# Rear disc brake for classic cars

**Who needs it and why**
- Owners of classic cars with rear drums who want steadier stopping and quick pad changes.
- One unit is a hydraulic disc brake for one rear wheel: rotor and caliper.

**Targets**
- 1,200 units a year.
- Cost to make: 220 EUR a unit. Tooling: 15,000 EUR in all.
- Mass: 9.5 kg at most.
- Torque: at least 1,100 N m at 70 bar, with a friction coefficient of 0.4.
- Proof pressure: 120 bar, with no leak or yielding.
- Heat: six successive stops from 100 km/h. The car weighs 1,500 kg and this wheel takes a fifth of the energy. The rotor's bulk stays below 400 °C.
- At least 6 mm of usable lining. Pads change with the caliper in place.
- One unit serves left and right.
- Rotor to fixed metal: at least 1.5 mm, cold.
- Road salt, and winters standing unused. It must release freely in spring.

**What it fits**
- Axle flange 149.9 mm across, with five 1/2 in studs on a 114.3 mm circle and a spigot for a 67.1 mm bore.
- Bracket behind the axle with two 3/8 in bolts, one above the other, 133.35 mm apart. They are centred on the axle's height, on a line 83.5 mm from its centre. The bracket's seat faces inboard and lies 76.8 mm inboard of the flange's face.
- Brake hose with a -3 AN end.
- 15 in wheel: everything within 178 mm of the axle's centre, and no more than 5 mm outboard of the wheel's seat.

**Who makes it**
- A small machining shop for brake parts. Its drills reach 14 diameters deep, and it has no balancing machine.

---

## What the wheel asks for

Torque is 2 × friction × pad force × radius. With the pads' force centred near 114 mm, 1,100 N m at 70 bar needs 1,100,000 / (2 × 0.4 × 7 × 114) = 1,720 mm² of piston behind each pad.

A stop from 100 km/h turns 0.5 × 1,500 × 27.78² = 579 kJ into heat, of which this rotor takes 116 kJ. Six stops come too quickly to count on cooling, so the ring's mass must hold the heat.

## Choices that shape the brake

| Choice | Taken | Alternative | Why it loses |
|---|---|---|---|
| Caliper | fixed, pistons on both sides | floating, pistons on one side | its slides can seize over a winter unused |
| Pistons per side | two, 35 mm | one, 47 mm | centred at the same radius, with the same 10 mm wall, it reaches in to 81 mm, into the 81.5 mm hat |
| Rotor diameter | 279.4 mm | 254 mm | the pistons move in to about 102 mm, and their housing runs into the hat |
| | | 305 mm | adds 1.2 kg, for about 9.7 kg in all |
| | | 330 mm | the caliper reaches 186 mm from the axle |
| Ring | vented, 20.6 mm | solid, 12 mm | 3.3 kg of iron reaches about 440 °C |
| Rotor build | one iron casting | iron ring on an aluminium hat | a second machined piece and its bolts, for mass we needn't save |
| Body | two bolted halves | one piece | the bores would have to be cut from inside a 53 mm window |

Two 35 mm bores give 1,924 mm², so each pad is pressed with 13.5 kN at 70 bar. Both pads together give 2 × 0.4 × 13.5 × 0.114 = 1.23 kN m; I load the parts with 1,240 N m. With 32 mm pistons it would be 1,030 N m, which is too little.

## Fitting between bracket and spokes

The ring's middle lies 50.3 mm inboard of the axle flange. That puts the bracket's seat in the plane of the caliper's inner wall, so ears and wall are milled as one face.

Outboard, depth is tight. Lining, plate, piston and a 6.5 mm back wall bring the housing to 60 mm from the ring's middle, 2.7 mm beyond the wheel's seat. A 12 mm lining would make that 5.7 mm, so the lining is 9 mm thick.

## Keeping the halves shut

The pistons push the halves apart with 13.5 kN, or 23.1 kN at 120 bar. They act nearer the axle than the joint does, so they prise it open from the rotor's side. The four M8 bolts therefore stand close to the throat, with 3 mm of metal between hole and throat. At 41 N m each holds about 29 kN, or 790 MPa in the thread, which calls for class 12.9. Whether that keeps the throat's side shut at 120 bar, and the bolts from yielding, must still be worked out with the prising counted.

The outboard pad's drag of 5.4 kN crosses the joint by friction. (116 - 13.5) × 0.15 = 15 kN is available, so there are no dowels. The throat has an R5 fillet and the bridges' roots R3, because the spreading load and the braking force turn there.

## Pads that lift out once two pins are drawn

The window is open on top. Each plate bears on a bridge's end through a 0.5 mm stainless clip. Even with worn pads the contact is about 41 × 2.8 mm, so 5.4 kN gives 47 MPa, which aluminium with a yield of 240 bears easily. The plates have 0.3 mm of end play each way and their pin slots 1 mm, so the pins never take the braking force. A sprung tongue on each clip presses the pad outward against the pins.

## Fluid, air and return

A keyseat-cut window joins the two bores of each half. One slanted 4.5 mm drilling per half carries fluid across the joint, inside an O-ring. It runs about 60 mm beyond its ball-milled cup, or 13.4 diameters, which the shop's drills can reach.

Each half has a bleed screw at both ends, so one is uppermost on either side of the car. Straight radial vanes suit both directions of rotation.

Square seals grip the pistons and draw them back. The aim is 0.25 mm of clearance at each lining.

## Pieces and processes at 1,200 a year

Forging dies for two halves would take much of the tooling money and still leave all the bores and drillings to cut. The halves are therefore milled from bar.

| Piece | Material | Process and what it asks |
|---|---|---|
| Rotor | grey iron, zinc plated | sand cast round one core, turned, drilled, slotted, ground; 6 mm vanes feed the inboard cheek |
| Halves | 6061-T6, painted red | milled from bar; rounded inside corners, straight drillings |
| Pistons (4) | stainless 303 | turned and ground; lead-in for the seals |
| Pressure and dust seals (4 each) | EPDM | compression moulded, parted at an end face |
| Backing plates (2) | S355 | laser cut, countersunk; holes no smaller than the thickness |
| Linings (2) | bakelite, friction grade | hot-pressed onto the plate; draft |
| Abutment clips (4) | stainless 301 | laser cut and formed; wide bends |
| Bleed screws (4) | 42CrMo4 | turned from hexagon bar, cross drilled, plated |
| Pad pins (2) | C45 | cold headed, pointed and grooved, zinc plated |

Bought: M8 × 70 bolts and washers, a 7 × 1.5 O-ring, stainless E-clips, a copper ring, and an adapter from M10 × 1 to -3 AN.

## Order of assembly

1. Fit seals, pistons, clips and bleed screws to each half. Fit the copper ring and adapter to the inboard one.
2. Lay the O-ring in its seat, close the halves and torque the bolts.
3. Drop in the pads, push the pins through from outboard and clip them.
4. On the car, fit the rotor, lower the caliper over its rim, shim it central, bolt it down and bleed. Don't use the car until it has a separate parking brake that works.

## Check against the brief

- **Torque:** met by calculation, 1,230 N m against 1,100. The lining's 0.4 is to be tested; plain bakelite won't do, so the compound must be approved first.
- **Proof pressure:** missed locally. By estimate, two sharp edges at the outboard half's fluid window yield at 120 bar, less than 1 mm deep. They must be rounded, by a radius to be worked out so that nothing yields; if that isn't enough, the wheel leaves 2.3 mm for a thicker back wall. Whether the joint stays shut and its bolts don't yield must be worked out before release, and leakage tested.
- **Heat:** the ring's 4.2 kg rises 116 / (4.2 × 0.5) = 55 K a stop, to about 350 °C. To be tested.
- **Mass:** 0.83 litres of iron is 6.0 kg. With an estimated 2.5 kg of caliper that makes 8.5 kg, to be weighed.
- **Wear:** met. 7 mm can go, where 6 are asked, and leave 2 mm.
- **Pad change:** met, with two pins drawn.
- **Left and right:** met in fit, as ears, inlet and bleed screws lie symmetrically. On one side of the car the crossover is the highest fluid passage, so flushing the air out of it is to be tested.
- **Running gap:** met as drawn, 1.8 mm at the rim's corner against 1.5. Play in the ears' bolts can take 0.2 mm of it, so gauge it on the car after shimming.
- **Wheel:** met, 160.3 mm radius of 178 and 2.7 mm outboard of 5.
- **Axle, bracket and hose:** met by the mating sizes: 152.4 mm recess, 67.1 mm bore, 13.5 mm holes on 114.3 mm; 10 mm ear holes 133.35 mm apart, 83.5 mm from the axle, seat at 50.3 + 26.5 = 76.8 mm; -3 AN adapter.
- **Spring release and salt:** to be tested.
- **Cost and tooling:** not costed. Bar-milled halves and the one-piece rotor serve them, but both totals must be worked out before release, balancing included.

Weak spots that stay open:
- The open window lets the halves spread by an estimated 0.29 mm at 70 bar, which costs pedal travel. The buyer is still to be asked whether the master cylinder can spare it; if not, the bridges must be stiffened.
- The rotor leaves this shop unbalanced, so balancing has to be bought in before any is fitted.

Weak spots I don't accept:
- Stress where the inboard bridge meets the ear is estimated at up to 235 MPa, against a yield of 240. The ear must be thickened inboard, by an amount to be worked out for fatigue as well as yield, at the cost of some mass. A cycle test with pressure and torque together must come before release.
- There is no parking brake, and the car can lose its own with the drums. The car needs a separate one, and the fitting instructions say that it has to work before the car is used.

The model below still has the sharp window edges and the thinner ear. Both hold up its release.

design.py (build123d, millimetres) builds the pieces and their assembly, and ends with product, the parts list, where each made piece names the folder of its shop programs. Its other words: bodies: what moves as one, the first standing still; joins: how the copies of a body hold; joints: a tree, each at 0 in the pose drawn; flexible: thin and springy; stops: copies that meet at the end of a range; order: each copy with the way it comes from, and how far; show: about six seconds of the product at work; stands: false if it is held, hung or bolted down; mounted: what a wall, door or bench holds; comes_out: pulls right out; hosted: borne by the machine named in part_of; bends: pressed aside as the other moves; part_of: the larger machine; yearly: how many are made in a year; spec: the ratings, loads, sizes and flows of such a product.

FILE: design.py
"""Fixed four-piston disc brake with a vented, drilled and slotted rotor."""
from math import cos, radians, sin, tan

from build123d import *


# Rotor. Z is the axle, outboard up; z = 0 is the middle of the ring. The balancing cut on its rim is left off
ROTOR_R, HAT_R, HAT_Z, ROTOR_EDGE = 139.7, 81.5, 57.3, 0.8
PILOT_R = 67.1 / 2  # the 67.1 centre bore of 5 x 114.3 hubs; an axle with the 61.7 spigot takes a centring ring
FACE_Z = 10.3  # half the ring's thickness
COLLAR_R, COLLAR_H, FOOT_R = 84.5, 1, 1.2
FLANGE_Z, HAT_IN_R, EYE_R, PILOT_LEAD = 50.3, 76.2, 85, 3  # seat and room for a 149.9 mm axle flange
VENTS, VENT_H, VANE_T, VENT_FILLET = 36, 8, 6, 2.5  # the vanes feed the inboard cheek while it freezes
STUDS, STUD_CIRCLE, STUD_HOLE = 5, 114.3, 13.5  # for 1/2 in wheel studs
ROWS, ROW_RADII, CROSS_HOLE, HOLE_EDGE = 12, (101.6, 114.3, 127), 4.8, 0.3
SLOT_SETS, SLOT_BALL, SLOT_DEPTH = 4, 6, 1
SLOTS = [((100.5, 18.5), (113, 28)), ((107.5, 49.5), (120.5, 58)), ((114, 83.5), (128, 91.5))]  # ends: radius, angle

# Caliper halves. The origin lies on the joint face between the bores; Y points away from the axle.
AXLE_Y, TOP_Y, WINDOW_X, CLIP_R = -111.5, 37, 49.5, 2
WINDOW_Z, FLANK_Z, HOUSING_Z = 26.5, 42, 60  # depths along the axle
OUTLINE = [(0, 29, 40), (28, TOP_Y, 40), (61.5, TOP_Y, 25), (94, 19.5, 9.5), (45.5, -29.5, 12), (20, -29.5, 40), (0, -25, 70)]  # x, y, radius
LOBE_R, WAIST_R, WING_X, WING_H, WING_TAPER, WING_R, WING_BLEND = 27.5, 60, 61, 18, 15, 4, 12
FLANK_EDGE, HOUSING_EDGE, HOUSING_FOOT, SEAM = 1.5, 2, 3, 0.5
HEEL_Y, UNDERCUT = -10, 20  # the bridge's underside rises from its rounded heel, and the clip hooks behind it
ROOT_R = 3  # the braking force goes round this fillet, from the bridge into the mounting ear
THROAT_R, THROAT_Z, THROAT_FILLET = ROTOR_R + 2, FACE_Z + 3.2, 5  # the spreading load goes round this fillet
NOTCH_AT, NOTCH_D, NOTCH_W = (59.5, 40.3), 10, 9
PISTON_X, BORE_D, BORE_Z, BORE_EDGE = 24, 35, 53.5, 0.5
DUST_GROOVE, SEAL_GROOVE, ROLLBACK = (38.6, 28, 2), (40.3, 32, 4), 0.6  # diameter, z, width
PIN_AT, PIN_HOLE, PIN_SEAT_D, PIN_SEAT_Z = (40.5, 27.5), 5.2, 10, FLANK_Z - 2  # the head's seat scallops the housing's wall
BOLTS_AT = [(57.5, 26), (77, 16)]  # on the throat's side of the joint face, where the pistons would prise it open
BOLT_D, BOLT_L, BOLT_HOLE, WASHER_D, WASHER_T = 8, 70, 8.5, 16, 1.6  # M8
BOLT_RELIEF_Z, BOLT_TAP, BOLT_TAP_Z, BOLT_DRILL_Z = 9, 6.8, 31, 35  # the thread starts deep, so that the bolt clamps the throat's fillet
CROSS_FROM, CROSS_TO, CROSS_D = (71, 24.5), (41, 4.5, 52), 4.5  # crossover drilling, in one bridge only, so that bleeding flushes it
MOUTH_D = 6  # its mouth is a ball-milled cup in the O-ring's face, in which the slanted drill starts square
RING_BORE, RING_CORD, RING_SEAT_D, RING_SEAT_Z = 7, 1.5, 10.1, 1.15
GALLERY_Z, GALLERY_D = BORE_Z - 2, 3.5  # from each bleed port into its bore
LINK_X, LINK_Z, LINK_D, LINK_W = 10.5, BORE_Z - 3, 22, 4  # a keyseat cut from each bore; they meet in the web and join the bores
PORT_D, PORT_PITCH, PORT_THREAD, PORT_DEPTH = 7, 1, 11.5, 14.5  # M7 x 1 bleed port
INLET_D, INLET_PITCH, INLET_THREAD, INLET_DEPTH, GASKET_T = 10, 1, 12.5, 15.5, 1  # M10 x 1 brake port with a DIN 7603 copper ring
BOSS_D, BOSS_Z, ADAPTER_THREAD = 20, HOUSING_Z + 6, 12  # the boss keeps the inlet's thread clear of the bores
EAR_CENTRES, EAR_Y, EAR_R, EAR_BLEND, EAR_HOLE = 133.35, -28, 12, 20, 10  # 5.25 in mount for 3/8 in bolts
DRILL_POINT = 118

# Abutment clip
CLIP_T, CLIP_Z, CLIP_W, CLIP_TAB_W = 0.5, 17.8, 11, 8.5  # it lies between the rotor and the bridge's root fillet
CLIP_TAB, CLIP_FOOT, HOOK_L, HOOK_ANGLE = 4, 2.5, 0.8, 45  # straights between the bends
LOOP_ANGLE, TONGUE_L, TOE_ANGLE, TOE_L = 170, 11.4, 30, 1  # the sprung tongue under the pad's cut corner

# Pads, in the halves' frame
PLATE_TOP, TAB_W, TAB_H = 34.3, 8, 1.5
PAD_GAP, LINING_T, PLATE_T = 0.25, 9, 5
PIN_SLOT = (7, 5.5)  # long enough that the clips take the braking force, and the pins none
PLATE_PLAY, PLATE_BOTTOM, PAD_CORNER, PAD_R, KEY_D, KEY_L = 0.3, -29, 10.5, 3, 12, 4.5
KEY_HEAD_D = 16  # the keying holes are countersunk from the back
LINING_IN, LINING_OUT, LINING_MARGIN, LINING_DRAFT = 87, 139, 1.5, 2
PLATE_X = WINDOW_X - CLIP_T - PLATE_PLAY
PLATE_Z = FACE_Z + PAD_GAP + LINING_T
PISTON_Z = PLATE_Z + PLATE_T

# Pistons and seals
PISTON_D, PISTON_L, SKIRT_L, HEEL_D, PISTON_EDGE = BORE_D - 0.07, 28.2, 26.5, 29, 0.3
LEAD_IN, LEAD_SLOPE = 2, tan(radians(20))  # eases the piston into its seals
PISTON_SKIRT = [(PISTON_D / 2 - PISTON_EDGE, 0), (PISTON_D / 2, PISTON_EDGE), (PISTON_D / 2, SKIRT_L - LEAD_IN)]
PISTON_HEEL = [(PISTON_D / 2 - LEAD_IN * LEAD_SLOPE, SKIRT_L), (HEEL_D / 2, SKIRT_L), (HEEL_D / 2, PISTON_L)]
CUP_D, CUP_L, WELL_D, WELL_L = 28, 20, 22, 24
SEAL_BORE, SEAL_W, SEAL_EDGE = 34.2, 3, 0.5  # as moulded
DUST_BORE, DUST_BACK, DUST_W, DUST_LIP = 34.5, 0.9, 1.6, 0.6  # as moulded

# Pad pin, from under its head
PIN_D, PIN_HEAD_D, PIN_RIM = 5, 8, 1.5
PIN_GRIP, PIN_GROOVE_D, PIN_GROOVE_W = PIN_SEAT_Z + FLANK_Z + 0.4, 4, 0.75  # DIN 6799 groove
PIN_END, PIN_TIP_D, PIN_POINT = 5, 2, 3  # the point draws the pad down onto the clips' tongues
PIN_L = PIN_GRIP + PIN_GROOVE_W + PIN_END

# Bleed screw
SEAT_X = WING_X - PORT_DEPTH - (PORT_D - PORT_PITCH - GALLERY_D) / 2 / tan(radians(DRILL_POINT / 2))
CONE_TIP, NOSE_D, NOSE_L, BLEED_BORE, BLEED_DEPTH, BLEED_HOLE, BLEED_HOLE_Z = 0.5, 5, 5, 2.5, 28, 1.5, 3.2
THREAD_END, NECK_D, HEX_Z, HEX_L, HEX_AF = 17.5, 5.7, 20, 5.2, 8
NIPPLE_D, BULB_D, BULB_Z, BLEEDER_L = 5.2, 6.3, 28.5, 30.7
BLEEDER_SHANK = [(GALLERY_D / 2 - CONE_TIP, -CONE_TIP), (NOSE_D / 2, (NOSE_D - GALLERY_D) / 2), (NOSE_D / 2, NOSE_L),
                 (PORT_D / 2, NOSE_L + PORT_PITCH), (PORT_D / 2, THREAD_END - 0.7), (NECK_D / 2, THREAD_END), (NECK_D / 2, HEX_Z),
                 (HEX_AF / 2 - 0.1, HEX_Z), (HEX_AF * 0.6, HEX_Z + 0.5)]
BLEEDER_NIPPLE = [(NIPPLE_D / 2 - 0.3, BLEEDER_L), (BULB_D / 2, BULB_Z + 0.4), (BULB_D / 2, BULB_Z - 0.2), (NIPPLE_D / 2, BULB_Z - 1.2),
                  (NIPPLE_D / 2, HEX_Z + HEX_L), (HEX_AF / 2 - 0.1, HEX_Z + HEX_L), (HEX_AF * 0.6, HEX_Z + HEX_L - 0.5)]

CALIPER_ANGLE, ROTOR_ANGLE = 12.2, 2


def polar(radius, angle):
    return radius * cos(radians(angle)), radius * sin(radians(angle))


def both(*points):
    """The points and their twins at the caliper's other end."""
    return [(side * x, y) for side in (1, -1) for x, y in points]


def nearest(shapes, point):
    return min(shapes, key=lambda shape: (shape.center() - Vector(point)).length)


def turned(profile):
    """Revolves a closed (radius, z) profile about Z."""
    with BuildPart() as body:
        with BuildSketch(Plane.XZ):
            Polygon(*profile, align=None)
        revolve(axis=Axis.Z)
    return body.part


def drilling(d, depth, thread_d=0, thread_depth=0):
    """A blind hole along +Z with the drill's point, and its thread."""
    mouth = [(thread_d / 2, 0), (thread_d / 2, thread_depth), (d / 2, thread_depth)] if thread_d else [(d / 2, 0)]
    return turned([(0, 0), *mouth, (d / 2, depth), (0, depth + d / 2 / tan(radians(DRILL_POINT / 2)))])


def make_vent():
    """One air passage between two vanes, along X."""
    inner, outer = [(x, x * tan(radians(180 / VENTS)) - VANE_T / 2) for x in (EYE_R - 5, ROTOR_R + 6)]
    with BuildPart() as vent:
        with BuildSketch():
            Polygon((inner[0], -inner[1]), (outer[0], -outer[1]), outer, inner, align=None)
        extrude(amount=VENT_H / 2, both=True)
        fillet(vent.edges().sort_by(SortBy.LENGTH)[-4:], VENT_FILLET)
    return vent.part


def cross_holes():
    """Slanted rows; each hole lies one vent further round than the last."""
    return [polar(r, 360 * row / ROWS + 360 * k / VENTS) for row in range(ROWS) for k, r in enumerate(ROW_RADII)]


def stud_holes():
    return [polar(STUD_CIRCLE / 2, 90 + 360 * k / STUDS) for k in range(STUDS)]


def make_slot(start, end):
    """The sweep of a ball mill between two points."""
    with BuildPart() as slot:
        with BuildSketch(Plane(start, x_dir=end - start, z_dir=(0, 0, 1))):
            with Locations(((end - start).length / 2, 0)):
                SlotCenterToCenter((end - start).length, SLOT_BALL)
            split(bisect_by=Plane.XZ)
        revolve(axis=Axis(start, end - start))
    return slot.part


def make_rotor():
    vent, collar_z = make_vent(), FACE_Z + COLLAR_H
    ball_z = FACE_Z + SLOT_BALL / 2 - SLOT_DEPTH
    slots = [make_slot(Vector(*polar(*a), z), Vector(*polar(*b), z)) for a, b in SLOTS for z in (ball_z, -ball_z)]
    with BuildPart() as rotor:
        with BuildSketch(Plane.XZ) as section:
            Polygon((PILOT_R, HAT_Z), (PILOT_R, FLANGE_Z + PILOT_LEAD), (PILOT_R + PILOT_LEAD, FLANGE_Z), (HAT_IN_R, FLANGE_Z),
                    (HAT_IN_R, VENT_H / 2), (EYE_R, VENT_H / 2), (EYE_R, -FACE_Z), (ROTOR_R, -FACE_Z), (ROTOR_R, FACE_Z),
                    (COLLAR_R + COLLAR_H, FACE_Z), (COLLAR_R, collar_z), (HAT_R, collar_z), (HAT_R, HAT_Z), align=None)
            edges = [(PILOT_R, HAT_Z), (HAT_R, HAT_Z), (ROTOR_R, FACE_Z), (ROTOR_R, -FACE_Z), (EYE_R, -FACE_Z)]
            chamfer([nearest(section.vertices(), p) for p in edges], ROTOR_EDGE)
            fillet([nearest(section.vertices(), p) for p in [(HAT_R, collar_z), (HAT_IN_R, FLANGE_Z)]], FOOT_R)
        revolve(axis=Axis.Z)
        with PolarLocations(0, VENTS):
            add(vent, mode=Mode.SUBTRACT)
        with PolarLocations(0, SLOT_SETS):
            add(slots, mode=Mode.SUBTRACT)
        for face in (Plane.XY.offset(FACE_Z), Plane.YX.offset(FACE_Z)):
            with Locations(face), Locations([face.to_local_coords(Vector(*p, face.origin.Z)) for p in cross_holes()]):
                CounterSinkHole(CROSS_HOLE / 2, CROSS_HOLE / 2 + HOLE_EDGE, FACE_Z, 90)
        with Locations(Plane.XY.offset(HAT_Z)), Locations(stud_holes()):
            CounterSinkHole(STUD_HOLE / 2, STUD_HOLE / 2 + HOLE_EDGE, HAT_Z - FLANGE_Z + 1, 90)
    return rotor.part


def flank_outline(ears=False):
    corners = OUTLINE[::-1] + [(-x, y, r) for x, y, r in OUTLINE[1:-1]]
    with BuildSketch() as outline:
        Polygon(*[corner[:2] for corner in corners], align=None)
        for x, y, r in corners:
            fillet(nearest(outline.vertices(), (x, y)), r)
        if ears:
            for side in (1, -1):
                SlotCenterPoint((side * (EAR_CENTRES / 2 - EAR_R), EAR_Y + EAR_R), (side * EAR_CENTRES / 2, EAR_Y), 2 * EAR_R)
            offset(amount=EAR_BLEND)
            offset(amount=-EAR_BLEND)
    return outline.sketch


def bridge_outline():
    flank = flank_outline()
    with BuildSketch() as outline:
        add(flank)
        with Locations((WINDOW_X, HEEL_Y - CLIP_R * tan(radians(45 + UNDERCUT / 2)))):
            Polygon((0, 0), polar(100, UNDERCUT), (0, 100), align=None, mode=Mode.INTERSECT)
        fillet(outline.vertices().group_by(Axis.X)[0], CLIP_R)
    return outline.sketch


def housing_outline():
    root = WING_H / 2 + (WING_X - PISTON_X) * tan(radians(WING_TAPER))
    with BuildSketch() as outline:
        with Locations(both((PISTON_X, 0))):
            Circle(LOBE_R)
        fillet(outline.vertices().filter_by_position(Axis.X, -1, 1), WAIST_R)
        for side in (1, -1):
            Polygon(*[(side * x, side * y) for x, y in [(PISTON_X, -root), (WING_X, -WING_H / 2), (WING_X, WING_H / 2), (PISTON_X, root)]], align=None)
        fillet([v for v in outline.vertices() if PISTON_X + 10 < abs(v.X) < WING_X - 1], WING_BLEND)
        fillet([v for v in outline.vertices() if abs(v.X) > WING_X - 1], WING_R)
    return outline.sketch


def make_housing(flank):
    """The raised piston housing, its foot blended out as far as the flank's rounded edge."""
    outline = housing_outline()
    with BuildPart() as housing:
        with Locations((0, 0, FLANK_Z)):
            Box(200, 100, 2, align=(Align.CENTER, Align.CENTER, Align.MAX))
        with BuildSketch(Plane.XY.offset(FLANK_Z)):
            add(outline)
        extrude(amount=HOUSING_Z - FLANK_Z)
        fillet(housing.faces().filter_by(Plane.XY).sort_by(Axis.Z)[1].inner_wires()[0].edges(), HOUSING_FOOT)
        fillet(housing.edges().group_by(Axis.Z)[-1], HOUSING_EDGE)
        with BuildSketch():
            add(flank)
            offset(amount=-FLANK_EDGE)
        extrude(amount=HOUSING_Z + 1, mode=Mode.INTERSECT)
    return housing.part


def make_bore():
    """A piston bore with its two grooves; the chamfer lets the pressure seal lean toward the pad."""
    r, (dust_d, dust_z, dust_w), (seal_d, seal_z, seal_w) = BORE_D / 2, DUST_GROOVE, SEAL_GROOVE
    return turned([(0, WINDOW_Z), (r + BORE_EDGE, WINDOW_Z), (r, WINDOW_Z + BORE_EDGE),
                   (r, dust_z), (dust_d / 2, dust_z), (dust_d / 2, dust_z + dust_w), (r, dust_z + dust_w),
                   (r, seal_z - ROLLBACK), (r + ROLLBACK, seal_z), (seal_d / 2, seal_z), (seal_d / 2, seal_z + seal_w),
                   (r, seal_z + seal_w), (r, BORE_Z), (0, BORE_Z)])


def make_bridge(flank):
    """One bridge, its root blended out as far as the flank's edge."""
    outline = bridge_outline()
    with BuildPart() as bridge:
        with Locations((0, 0, WINDOW_Z)):
            Box(200, 100, 2, align=(Align.CENTER, Align.CENTER, Align.MIN))
        with BuildSketch():
            add(outline)
        extrude(amount=WINDOW_Z)
        fillet(bridge.faces().filter_by(Plane.XY).sort_by(Axis.Z)[1].inner_wires()[0].edges(), ROOT_R)
        with BuildSketch():
            add(flank)
        extrude(amount=WINDOW_Z, mode=Mode.INTERSECT)
        chamfer(bridge.edges().group_by(Axis.Z)[0], SEAM)
        with BuildSketch(Plane.XZ.offset(-AXLE_Y)) as throat:  # room for the rotor's rim
            Rectangle(THROAT_R, THROAT_Z, align=Align.MIN)
            fillet(nearest(throat.vertices(), (THROAT_R, THROAT_Z)), THROAT_FILLET)
        revolve(axis=Axis((0, AXLE_Y, 0), (0, 0, 1)), mode=Mode.SUBTRACT)
        with Locations((*NOTCH_AT, CLIP_Z)):  # for the clip's hook
            Cylinder(NOTCH_D / 2, NOTCH_W, mode=Mode.SUBTRACT)
    return bridge.part


def crossover(inboard):
    """Start and run of the drilling from the joint face to the room behind the nearer piston; the halves are each other's mirror."""
    mouth = (*CROSS_FROM, RING_SEAT_Z if inboard else 0)
    start, end = [Vector(-x if inboard else x, y, z) for x, y, z in (mouth, CROSS_TO)]
    return start, end - start


def make_half(inboard):
    """What both caliper halves have in common."""
    flank, (start, run) = flank_outline(ears=inboard), crossover(inboard)
    housing, bridge, bore = make_housing(flank), make_bridge(flank), make_bore()
    port = [drilling(PORT_D - PORT_PITCH, PORT_DEPTH, PORT_D, PORT_THREAD), drilling(GALLERY_D, WING_X - PISTON_X)]
    passages = [Pos(start) * Sphere(MOUTH_D / 2), Plane(start, z_dir=run) * drilling(CROSS_D, run.length)]
    with BuildPart() as half:
        with BuildSketch(Plane.XY.offset(WINDOW_Z)):
            add(flank)
        extrude(amount=FLANK_Z - WINDOW_Z)
        fillet(half.edges().group_by(Axis.Z)[-1], FLANK_EDGE)
        add([housing, bridge])
        mirror(bridge, about=Plane.YZ)
        with Locations(both((PISTON_X, 0))):
            add(bore, mode=Mode.SUBTRACT)
        with Locations([Plane((side * WING_X, 0, GALLERY_Z), z_dir=(-side, 0, 0)) for side in (1, -1)]):
            add(port, mode=Mode.SUBTRACT)
        with Locations((0, 0, LINK_Z)), Locations(both((LINK_X, 0))):
            Cylinder(LINK_D / 2, LINK_W, mode=Mode.SUBTRACT)
        add(passages, mode=Mode.SUBTRACT)
        with Locations(both(PIN_AT)):
            Hole(PIN_HOLE / 2)
    return half.part


def make_outboard_half():
    blank, thread = make_half(inboard=False), drilling(BOLT_TAP, BOLT_DRILL_Z, BOLT_D, BOLT_TAP_Z)
    relief = drilling(BOLT_HOLE, BOLT_RELIEF_Z)
    with BuildPart() as half:
        add(blank)
        with Locations(both(*BOLTS_AT)):
            add([thread, relief], mode=Mode.SUBTRACT)
        with BuildSketch(Plane.XY.offset(PIN_SEAT_Z)), Locations(both(PIN_AT)):
            Circle(PIN_SEAT_D / 2)
        extrude(amount=HOUSING_Z, mode=Mode.SUBTRACT)
    return half.part


def make_inboard_half():
    blank, inlet = make_half(inboard=True), drilling(INLET_D - INLET_PITCH, INLET_DEPTH, INLET_D, INLET_THREAD)
    with BuildPart() as half:
        add(blank)
        with BuildSketch(Plane.XY.offset(HOUSING_Z)):
            Circle(BOSS_D / 2)
        extrude(amount=BOSS_Z - HOUSING_Z)
        fillet(half.faces().filter_by(Plane.XY).sort_by(Axis.Z)[-2].inner_wires()[0].edges(), HOUSING_FOOT)
        with Locations(both(*BOLTS_AT)):
            Hole(BOLT_HOLE / 2)
        with Locations(both((EAR_CENTRES / 2, EAR_Y))):
            Hole(EAR_HOLE / 2)
        with Locations((-CROSS_FROM[0], CROSS_FROM[1])):
            Hole(RING_SEAT_D / 2, RING_SEAT_Z)
        with BuildSketch(Plane.XY.offset(FLANK_Z)), Locations(both(PIN_AT)):  # spot faces for the E-clips
            Circle(PIN_SEAT_D / 2)
        extrude(amount=HOUSING_Z, mode=Mode.SUBTRACT)
        with Locations(Plane((0, 0, BOSS_Z), z_dir=(0, 0, -1))):
            add(inlet, mode=Mode.SUBTRACT)
    return half.part


def pad_shape(half_width, bottom, inner_r):
    """Straight ends that bear on the clips, cut lower corners, and an arc that clears the hat."""
    side = [(half_width - PAD_CORNER, bottom), (half_width, bottom + PAD_CORNER), (half_width, PLATE_TOP)]
    with BuildSketch() as shape:
        Polygon(*side, *[(-x, y) for x, y in side[::-1]], align=None)
        with Locations((0, AXLE_Y)):
            Circle(inner_r, mode=Mode.SUBTRACT)
    return shape.sketch


def make_backing_plate():
    shape = pad_shape(PLATE_X, PLATE_BOTTOM, LINING_IN - LINING_MARGIN)
    with BuildPart() as plate:
        with BuildSketch() as outline:
            add(shape)
            fillet(outline.vertices(), PAD_R)
            with Locations((0, PLATE_TOP)):
                RectangleRounded(TAB_W, 2 * TAB_H, 0.5)
            with Locations(both(PIN_AT)):
                SlotOverall(*PIN_SLOT, mode=Mode.SUBTRACT)
        extrude(amount=PLATE_T)
        with Locations((0, 0, PLATE_T)), Locations(both((PISTON_X, 0))):
            CounterSinkHole(KEY_D / 2, KEY_HEAD_D / 2, counter_sink_angle=90)
    return plate.part


def make_lining():
    """Hot-pressed onto the glued backing plate at z = 0; it flows into the plate's countersunk holes as two rivets."""
    neck = PLATE_T - (KEY_HEAD_D - KEY_D) / 2
    key = turned([(0, 0), (KEY_D / 2, 0), (KEY_D / 2, neck), (KEY_D / 2 + KEY_L - neck, KEY_L), (0, KEY_L)])
    shape = pad_shape(PLATE_X - LINING_MARGIN, PLATE_BOTTOM + LINING_MARGIN, LINING_IN)
    with BuildPart() as lining:
        with BuildSketch() as outline:
            add(shape)
            with Locations((0, AXLE_Y)):
                Circle(LINING_OUT, mode=Mode.INTERSECT)
            fillet(outline.vertices(), PAD_R)
        extrude(amount=-LINING_T, taper=LINING_DRAFT)
        with Locations(both((PISTON_X, 0))):
            add(key)
    return lining.part


def make_piston():
    """A cup, open toward the pad at z = 0; fluid flows round the heel."""
    with BuildPart() as piston:
        with BuildSketch(Plane.XZ):
            Polygon((0, 0), *PISTON_SKIRT, *PISTON_HEEL, (0, PISTON_L), align=None)
        revolve(axis=Axis.Z)
        with Locations(Plane.YX):
            CounterBoreHole(WELL_D / 2, CUP_D / 2, CUP_L, WELL_L)
    return piston.part

def make_pressure_seal():
    with BuildPart() as seal:
        with BuildSketch():
            Circle(SEAL_GROOVE[0] / 2)
            Circle(SEAL_BORE / 2, mode=Mode.SUBTRACT)
        extrude(amount=SEAL_W)
        chamfer(seal.edges().group_by(Axis.Z)[-1], SEAL_EDGE)
    return seal.part


def make_dust_seal():
    """A back that sits in the groove, and a thin lip that bends to wipe the piston."""
    r, outer = DUST_BORE / 2, DUST_GROOVE[0] / 2
    return turned([(r, 0), (outer, 0), (outer, DUST_W), (outer - DUST_BACK, DUST_W), (outer - DUST_BACK, 1.5 * DUST_LIP), (r, DUST_LIP)])

def make_pad_pin():
    r, head = PIN_D / 2, PIN_HEAD_D / 2
    with BuildPart() as pin:
        with BuildSketch(Plane.XZ):
            with BuildLine():
                Polyline((0, PIN_RIM + head), (0, -PIN_L), (PIN_TIP_D / 2, -PIN_L), (r, PIN_POINT - PIN_L), (r, 0), (head, 0), (head, PIN_RIM))
                CenterArc((0, PIN_RIM), head, 0, 90)
            make_face()
            with Locations((PIN_GROOVE_D / 2, -PIN_GRIP)):
                Rectangle(r, PIN_GROOVE_W, align=(Align.MIN, Align.MAX), mode=Mode.SUBTRACT)
        revolve(axis=Axis.Z)
    return pin.part


def clip_path():
    """The middle of the strip, from the hook on top of the bridge to the tongue's toe."""
    r = CLIP_R + CLIP_T / 2
    with BuildLine():
        back = Line((-CLIP_T / 2, TOP_Y - CLIP_R), (-CLIP_T / 2, HEEL_Y))
        knee = JernArc(back @ 0, -(back % 0), r, -90)
        tab = PolarLine(knee @ 1, CLIP_TAB, 0)
        bend = JernArc(tab @ 1, tab % 1, r, -HOOK_ANGLE)
        hook = PolarLine(bend @ 1, HOOK_L, -HOOK_ANGLE)
        heel = JernArc(back @ 1, back % 1, r, 90 + UNDERCUT)
        foot = PolarLine(heel @ 1, CLIP_FOOT, UNDERCUT)
        loop = JernArc(foot @ 1, foot % 1, r, -LOOP_ANGLE)
        tongue = PolarLine(loop @ 1, TONGUE_L, UNDERCUT - LOOP_ANGLE)
        ball = JernArc(tongue @ 1, tongue % 1, r, TOE_ANGLE)
        toe = PolarLine(ball @ 1, TOE_L, UNDERCUT - LOOP_ANGLE + TOE_ANGLE)
    return [hook, bend, tab, knee, back, heel, foot, loop, tongue, ball, toe]


def make_abutment_clip():
    """Lines one end of the window and hooks over and under the bridge; z = 0 is the middle of its width.
    Its tongue is the pad's seat, and presses it out against the pins."""
    path = clip_path()
    with BuildPart() as clip:
        with BuildSketch():
            trace([line.edge() for line in path], line_width=CLIP_T)
        extrude(amount=CLIP_W / 2, both=True)
        with Locations([(CLIP_R + CLIP_TAB / 2, TOP_Y, side * (CLIP_TAB_W + CLIP_W) / 2) for side in (1, -1)]):
            Box(10, 10, CLIP_W, align=(Align.MIN, Align.CENTER, Align.CENTER), mode=Mode.SUBTRACT)
    return clip.part


def make_bleed_screw():
    bore = drilling(BLEED_BORE, BLEED_DEPTH)
    with BuildPart() as screw:
        with BuildSketch(Plane.XZ):
            Polygon((0, -CONE_TIP), *BLEEDER_SHANK, *BLEEDER_NIPPLE[::-1], (0, BLEEDER_L), align=None)
        revolve(axis=Axis.Z)
        with BuildSketch():
            RegularPolygon(HEX_AF / 2, 6, major_radius=False)
        extrude(amount=BLEEDER_L, both=True, mode=Mode.INTERSECT)
        with Locations(Plane((0, 0, BLEEDER_L), z_dir=(0, 0, -1))):
            add(bore, mode=Mode.SUBTRACT)
        with Locations(Plane.XZ), Locations((0, BLEED_HOLE_Z)):
            Hole(BLEED_HOLE / 2)
    return screw.part


def make_inlet_adapter():
    """M10 x 1 to -3 AN (3/8-24 thread, 37 degree cone)"""
    body = turned([(1.6, -ADAPTER_THREAD), (INLET_D / 2, -ADAPTER_THREAD), (INLET_D / 2, 0), (4.76, 0), (4.76, 14), (3.8, 14), (1.85, 16.6), (1.6, 16.6)])
    with BuildPart() as adapter:
        with BuildSketch():
            RegularPolygon(14 / 2, 6, major_radius=False)
            Circle(1.6, mode=Mode.SUBTRACT)
        extrude(amount=5)
        add(body)
    return adapter.part


def make_copper_ring():
    return turned([(5.1, 0), (7, 0), (7, GASKET_T), (5.1, GASKET_T)])


def make_body_bolt():
    with BuildPart() as bolt:
        Cylinder(6.5, BOLT_D, align=(Align.CENTER, Align.CENTER, Align.MIN))
        Cylinder(BOLT_D / 2, BOLT_L, align=(Align.CENTER, Align.CENTER, Align.MAX))
        chamfer(bolt.edges().group_by(Axis.Z)[0] + bolt.edges().group_by(Axis.Z)[-1], 0.6)
        with BuildSketch(Plane.XY.offset(BOLT_D)):
            RegularPolygon(3, 6, major_radius=False)
        extrude(amount=-4.4, mode=Mode.SUBTRACT)
    return bolt.part


def make_washer():
    return turned([(4.2, 0), (WASHER_D / 2, 0), (WASHER_D / 2, WASHER_T), (4.2, WASHER_T)])


def make_o_ring():
    with BuildPart() as ring:
        Torus((RING_BORE + RING_CORD) / 2, RING_CORD / 2)
    return ring.part


def make_e_clip():
    with BuildPart() as clip:
        with BuildSketch():
            Circle(4.5)
            Circle(PIN_GROOVE_D / 2, mode=Mode.SUBTRACT)
            Rectangle(3.34, 9, align=(Align.CENTER, Align.MAX), mode=Mode.SUBTRACT)
        extrude(amount=0.7)
    return clip.part


AXLE = Location((0, 0, ROTOR_R), (90, 0, 0))
OUTBOARD = AXLE * Rot(0, 0, CALIPER_ANGLE) * Pos(0, -AXLE_Y)
INBOARD = OUTBOARD * Rot(0, 180, 0)
HALVES = (OUTBOARD, INBOARD)
BORES = [half * Pos(p) for half in HALVES for p in both((PISTON_X, 0))]
PORTS = [half * Pos(side * SEAT_X, 0, GALLERY_Z) * Rot(0, side * 90, 0) for half in HALVES for side in (1, -1)]
CLIPS = [half * Pos(side * WINDOW_X, 0, CLIP_Z) * Rot(0, 90 - side * 90, 0) for half in HALVES for side in (1, -1)]

if __name__ == "__main__":
    piston, seal, dust_seal, plate, lining = make_piston(), make_pressure_seal(), make_dust_seal(), make_backing_plate(), make_lining()
    pin, clip, bleeder = make_pad_pin(), make_abutment_clip(), make_bleed_screw()
    bolt, washer, e_clip = make_body_bolt(), make_washer(), make_e_clip()
    assembly = Compound(children=[
        OUTBOARD * make_outboard_half(),  # Outboard half-1
        INBOARD * make_inboard_half(),  # Inboard half-1
        AXLE * Rot(0, 0, ROTOR_ANGLE) * make_rotor(),  # Rotor-1
        *[bore * Pos(0, 0, PISTON_Z) * piston for bore in BORES],  # Piston
        *[bore * Pos(0, 0, SEAL_GROOVE[1]) * seal for bore in BORES],  # Pressure seal
        *[bore * Pos(0, 0, DUST_GROOVE[1]) * dust_seal for bore in BORES],  # Dust seal
        *[half * Pos(0, 0, PLATE_Z) * plate for half in HALVES],  # Backing plate
        *[half * Pos(0, 0, PLATE_Z) * lining for half in HALVES],  # Lining
        *[place * clip for place in CLIPS],  # Abutment clip
        *[port * bleeder for port in PORTS],  # Bleed screw
        *[OUTBOARD * Pos(*p, PIN_SEAT_Z) * pin for p in both(PIN_AT)],  # Pad pin
        *[OUTBOARD * Pos(*p, PIN_SEAT_Z - PIN_GRIP - PIN_GROOVE_W) * e_clip for p in both(PIN_AT)],  # E-clip
        OUTBOARD * Pos(*CROSS_FROM, -RING_SEAT_Z / 2) * make_o_ring(),  # O-ring-1
        *[INBOARD * Pos(*p, FLANK_Z) * washer for p in both(*BOLTS_AT)],  # Washer
        *[INBOARD * Pos(*p, FLANK_Z + WASHER_T) * bolt for p in both(*BOLTS_AT)],  # Body bolt
        INBOARD * Pos(0, 0, BOSS_Z) * make_copper_ring(),  # Copper ring-1
        INBOARD * Pos(0, 0, BOSS_Z + GASKET_T) * make_inlet_adapter(),  # Inlet adapter-1
    ])


def copies(name, *numbers):
    return [f"{name}-{n}" for n in numbers]


def way(place, *direction):
    return list((place * Pos(direction)).position - place.position)


def spot(place, *point):
    return list((place * Pos(point)).position)


OUT, IN, UP = way(OUTBOARD, 0, 0, 1), way(INBOARD, 0, 0, 1), way(OUTBOARD, 0, 1, 0)
RETRACT = PISTON_Z + PISTON_L - BORE_Z  # pistons pushed home, for a pad change
HALF = {"material": "aluminium 6061-T6", "finish": "#9c0c16 paint",
        "threads": [{"male": False, "d": PORT_D, "pitch": PORT_PITCH, "from": [side * WING_X, 0, GALLERY_Z],
                     "to": [side * (WING_X - PORT_THREAD), 0, GALLERY_Z]} for side in (1, -1)]}


def half_steps(name, half, a, b):
    """Seals, pistons, clips and bleed screws go into each half before the two are bolted together."""
    return [{"put": [name]},
            # The seals are folded, and spring out into their grooves
            {"put": copies("Pressure seal", a, b), "from": way(half, 0, 0, -1), "travel": 40},
            {"put": copies("Dust seal", a, b), "from": way(half, 0, 0, -1), "travel": 40},
            {"put": copies("Piston", a, b), "from": way(half, 0, 0, -1), "travel": 60},
            *[{"put": copies("Abutment clip", n), "from": way(CLIPS[n - 1], -1, 0, 0), "travel": 12} for n in (a, b)],
            *[{"put": copies("Bleed screw", n), "from": way(PORTS[n - 1], 0, 0, 1), "travel": 25} for n in (a, b)]]


product = {
    "name": "Four-piston disc brake",
    "yearly": 1200,
    "part_of": "car's rear axle",
    "stands": False,
    "mounted": ["Inboard half-1"],
    "pieces": {
        "Outboard half": {"folder": "outboard_half", **HALF},
        "Inboard half": {"folder": "inboard_half", **HALF},
        "Rotor": {"folder": "rotor", "material": "cast iron", "finish": "zinc steel"},
        "Piston": {"folder": "piston", "material": "stainless steel 303", "finish": "stainless steel"},
        "Pressure seal": {"folder": "pressure_seal", "material": "rubber EPDM", "finish": "black rubber"},
        "Dust seal": {"folder": "dust_seal", "material": "rubber EPDM", "finish": "black rubber"},
        "Backing plate": {"folder": "backing_plate", "material": "structural steel S355", "finish": "#23221e paint"},
        "Lining": {"folder": "lining", "material": "bakelite", "finish": "#4a473c plastic"},
        "Abutment clip": {"folder": "abutment_clip", "material": "stainless spring steel 301", "finish": "stainless steel", "flexible": True},
        "Bleed screw": {"folder": "bleed_screw", "material": "alloy steel 42CrMo4", "finish": "blackened steel",
                        "threads": [{"male": True, "d": PORT_D, "pitch": PORT_PITCH, "from": [0, 0, NOSE_L], "to": [0, 0, THREAD_END]}]},
        "Pad pin": {"folder": "pad_pin", "material": "steel C45", "finish": "brass"},
        "E-clip": {"bought": "DIN6799 4", "material": "stainless spring steel 301", "finish": "stainless steel"},
        "O-ring": {"bought": "ORING 7x1.5", "material": "rubber EPDM"},
        "Washer": {"bought": "ISO7089 M8", "finish": "zinc steel"},  # 300 HV
        "Body bolt": {"bought": "ISO4762 M8x70", "finish": "zinc steel"},  # class 12.9, zinc flake; 41 N m with thread locker, for 29 kN
        "Copper ring": {"bought": "flat sealing ring DIN 7603 10 x 14 x 1, copper, for M10", "material": "copper", "finish": "copper", "grams": 0.65},
        "Inlet adapter": {"bought": "brake line adapter M10x1 to -3 AN", "material": "stainless steel 303", "finish": "stainless steel", "grams": 18,
                          "threads": [{"male": True, "d": INLET_D, "pitch": INLET_PITCH, "from": [0, 0, 0], "to": [0, 0, -ADAPTER_THREAD]}]},
    },
    "bodies": {
        "caliper": ["Inboard half-1", "Outboard half-1"],
        "rotor": ["Rotor-1"],
        # The pistons only bear on the plates: fluid advances them and their seals draw them back
        "outboard pad": ["Backing plate-1", "Lining-1", "Piston-1", "Piston-2"],
        "inboard pad": ["Backing plate-2", "Lining-2", "Piston-3", "Piston-4"],
        **{f"bleeder {n}": copies("Bleed screw", n) for n in (1, 2, 3, 4)},
    },
    "joins": [
        *[[f"Lining-{n}", f"Backing plate-{n}", "overmould"] for n in (1, 2)],
        *[[f"Abutment clip-{n}", "Outboard half-1" if n < 3 else "Inboard half-1", "snap"] for n in (1, 2, 3, 4)],
    ],
    "joints": [
        {"name": "wheel", "type": "hinge", "on": "caliper", "moves": "rotor", "at": spot(AXLE, 0, 0, FLANGE_Z), "axis": OUT, "hosted": True},
        # The stroke with new linings; as linings and rotor wear, the pistons slip up to 8 mm further through their seals
        {"name": "outboard squeeze", "type": "slide", "on": "caliper", "moves": "outboard pad", "at": spot(OUTBOARD, 0, 0, PISTON_Z), "axis": IN, "range": [RETRACT, PAD_GAP]},
        {"name": "inboard squeeze", "type": "slide", "on": "caliper", "moves": "inboard pad", "at": spot(INBOARD, 0, 0, PISTON_Z), "axis": OUT, "range": [RETRACT, PAD_GAP]},
        # Shut on its cone at 5 N m; half a turn bleeds
        *[{"name": f"bleed {n}", "type": "screw", "on": "caliper", "moves": f"bleeder {n}", "at": spot(port, 0, 0, 0), "axis": way(port, 0, 0, 1),
           "pitch": PORT_PITCH, "range": [0, 360 * PORT_THREAD / PORT_PITCH], "comes_out": True} for n, port in enumerate(PORTS, 1)],
    ],
    "stops": [
        {"joint": "outboard squeeze", "at": PAD_GAP, "between": ["Lining-1", "Rotor-1"]},
        {"joint": "outboard squeeze", "at": RETRACT, "between": ["Piston-1", "Outboard half-1"]},
        {"joint": "inboard squeeze", "at": PAD_GAP, "between": ["Lining-2", "Rotor-1"]},
        {"joint": "inboard squeeze", "at": RETRACT, "between": ["Piston-3", "Inboard half-1"]},
        *[{"joint": f"bleed {n}", "at": 0, "between": [f"Bleed screw-{n}", "Outboard half-1" if n < 3 else "Inboard half-1"]} for n in (1, 2, 3, 4)],
    ],
    "bends": [[f"Abutment clip-{n}", "Backing plate-1" if n < 3 else "Backing plate-2"] for n in (1, 2, 3, 4)],
    "order": [
        *half_steps("Inboard half-1", INBOARD, 3, 4),
        {"put": ["Copper ring-1"], "from": IN, "travel": 5},
        {"put": ["Inlet adapter-1"], "from": IN, "travel": 20},
        {"put": ["O-ring-1"], "from": OUT, "travel": 10},
        {"group": "outboard half", "steps": half_steps("Outboard half-1", OUTBOARD, 1, 2)},
        {"put": ["@outboard half"], "from": OUT, "travel": 30},
        {"put": copies("Washer", 1, 2, 3, 4), "from": IN, "travel": 25},
        {"put": copies("Body bolt", 1, 2, 3, 4), "from": IN, "travel": 90},
        # Each lining comes from the press already on its plate
        *[step for n in (1, 2) for step in (
            {"group": f"pad {n}", "steps": [{"put": copies("Backing plate", n)}, {"put": copies("Lining", n), "from": IN if n == 1 else OUT, "travel": 10}]},
            {"put": [f"@pad {n}"], "from": UP, "travel": 75})],
        {"put": copies("Pad pin", 1, 2), "from": OUT, "travel": 110},
        {"put": copies("E-clip", 1, 2), "from": UP, "travel": 20},
        # On the car the rotor goes on its studs first, and the caliper is lowered over its rim
        {"put": ["Rotor-1"], "from": way(OUTBOARD, 0, -1, 0), "travel": 80},
    ],
    "show": [
        {"move": {"wheel": 540}, "seconds": 2.5, "steady": True},
        {"move": {"wheel": 660, "outboard squeeze": PAD_GAP, "inboard squeeze": PAD_GAP}, "seconds": 1.2},
        {"move": {"outboard squeeze": 0, "inboard squeeze": 0}, "seconds": 0.8},
        {"move": {"wheel": 900}, "seconds": 1.5},
    ],
    "spec": {
        "mates": [["Rotor-1", "PCD 114.3"], ["Inboard half-1", "holes 133.35"], ["Inboard half-1", "M10x1"]],
        # 120 bar is the proof pressure; the torque is that at the working pressure of 70 bar
        "loads": [{"in": "Outboard half-1", "bar": 120}, {"in": "Inboard half-1", "bar": 120}, {"joint": "wheel", "newton_metres": 1240}],
        "flows": [{"of": "brake fluid", "bar": 70, "in": spot(INBOARD, 0, 0, BOSS_Z + 15), "out": spot(port, 0, 0, BLEEDER_L - 2),
                   "open": {f"bleed {n}": 360}, "shut": {f"bleed {n}": 0}, "bore": 1} for n, port in enumerate(PORTS, 1)],
    },
}
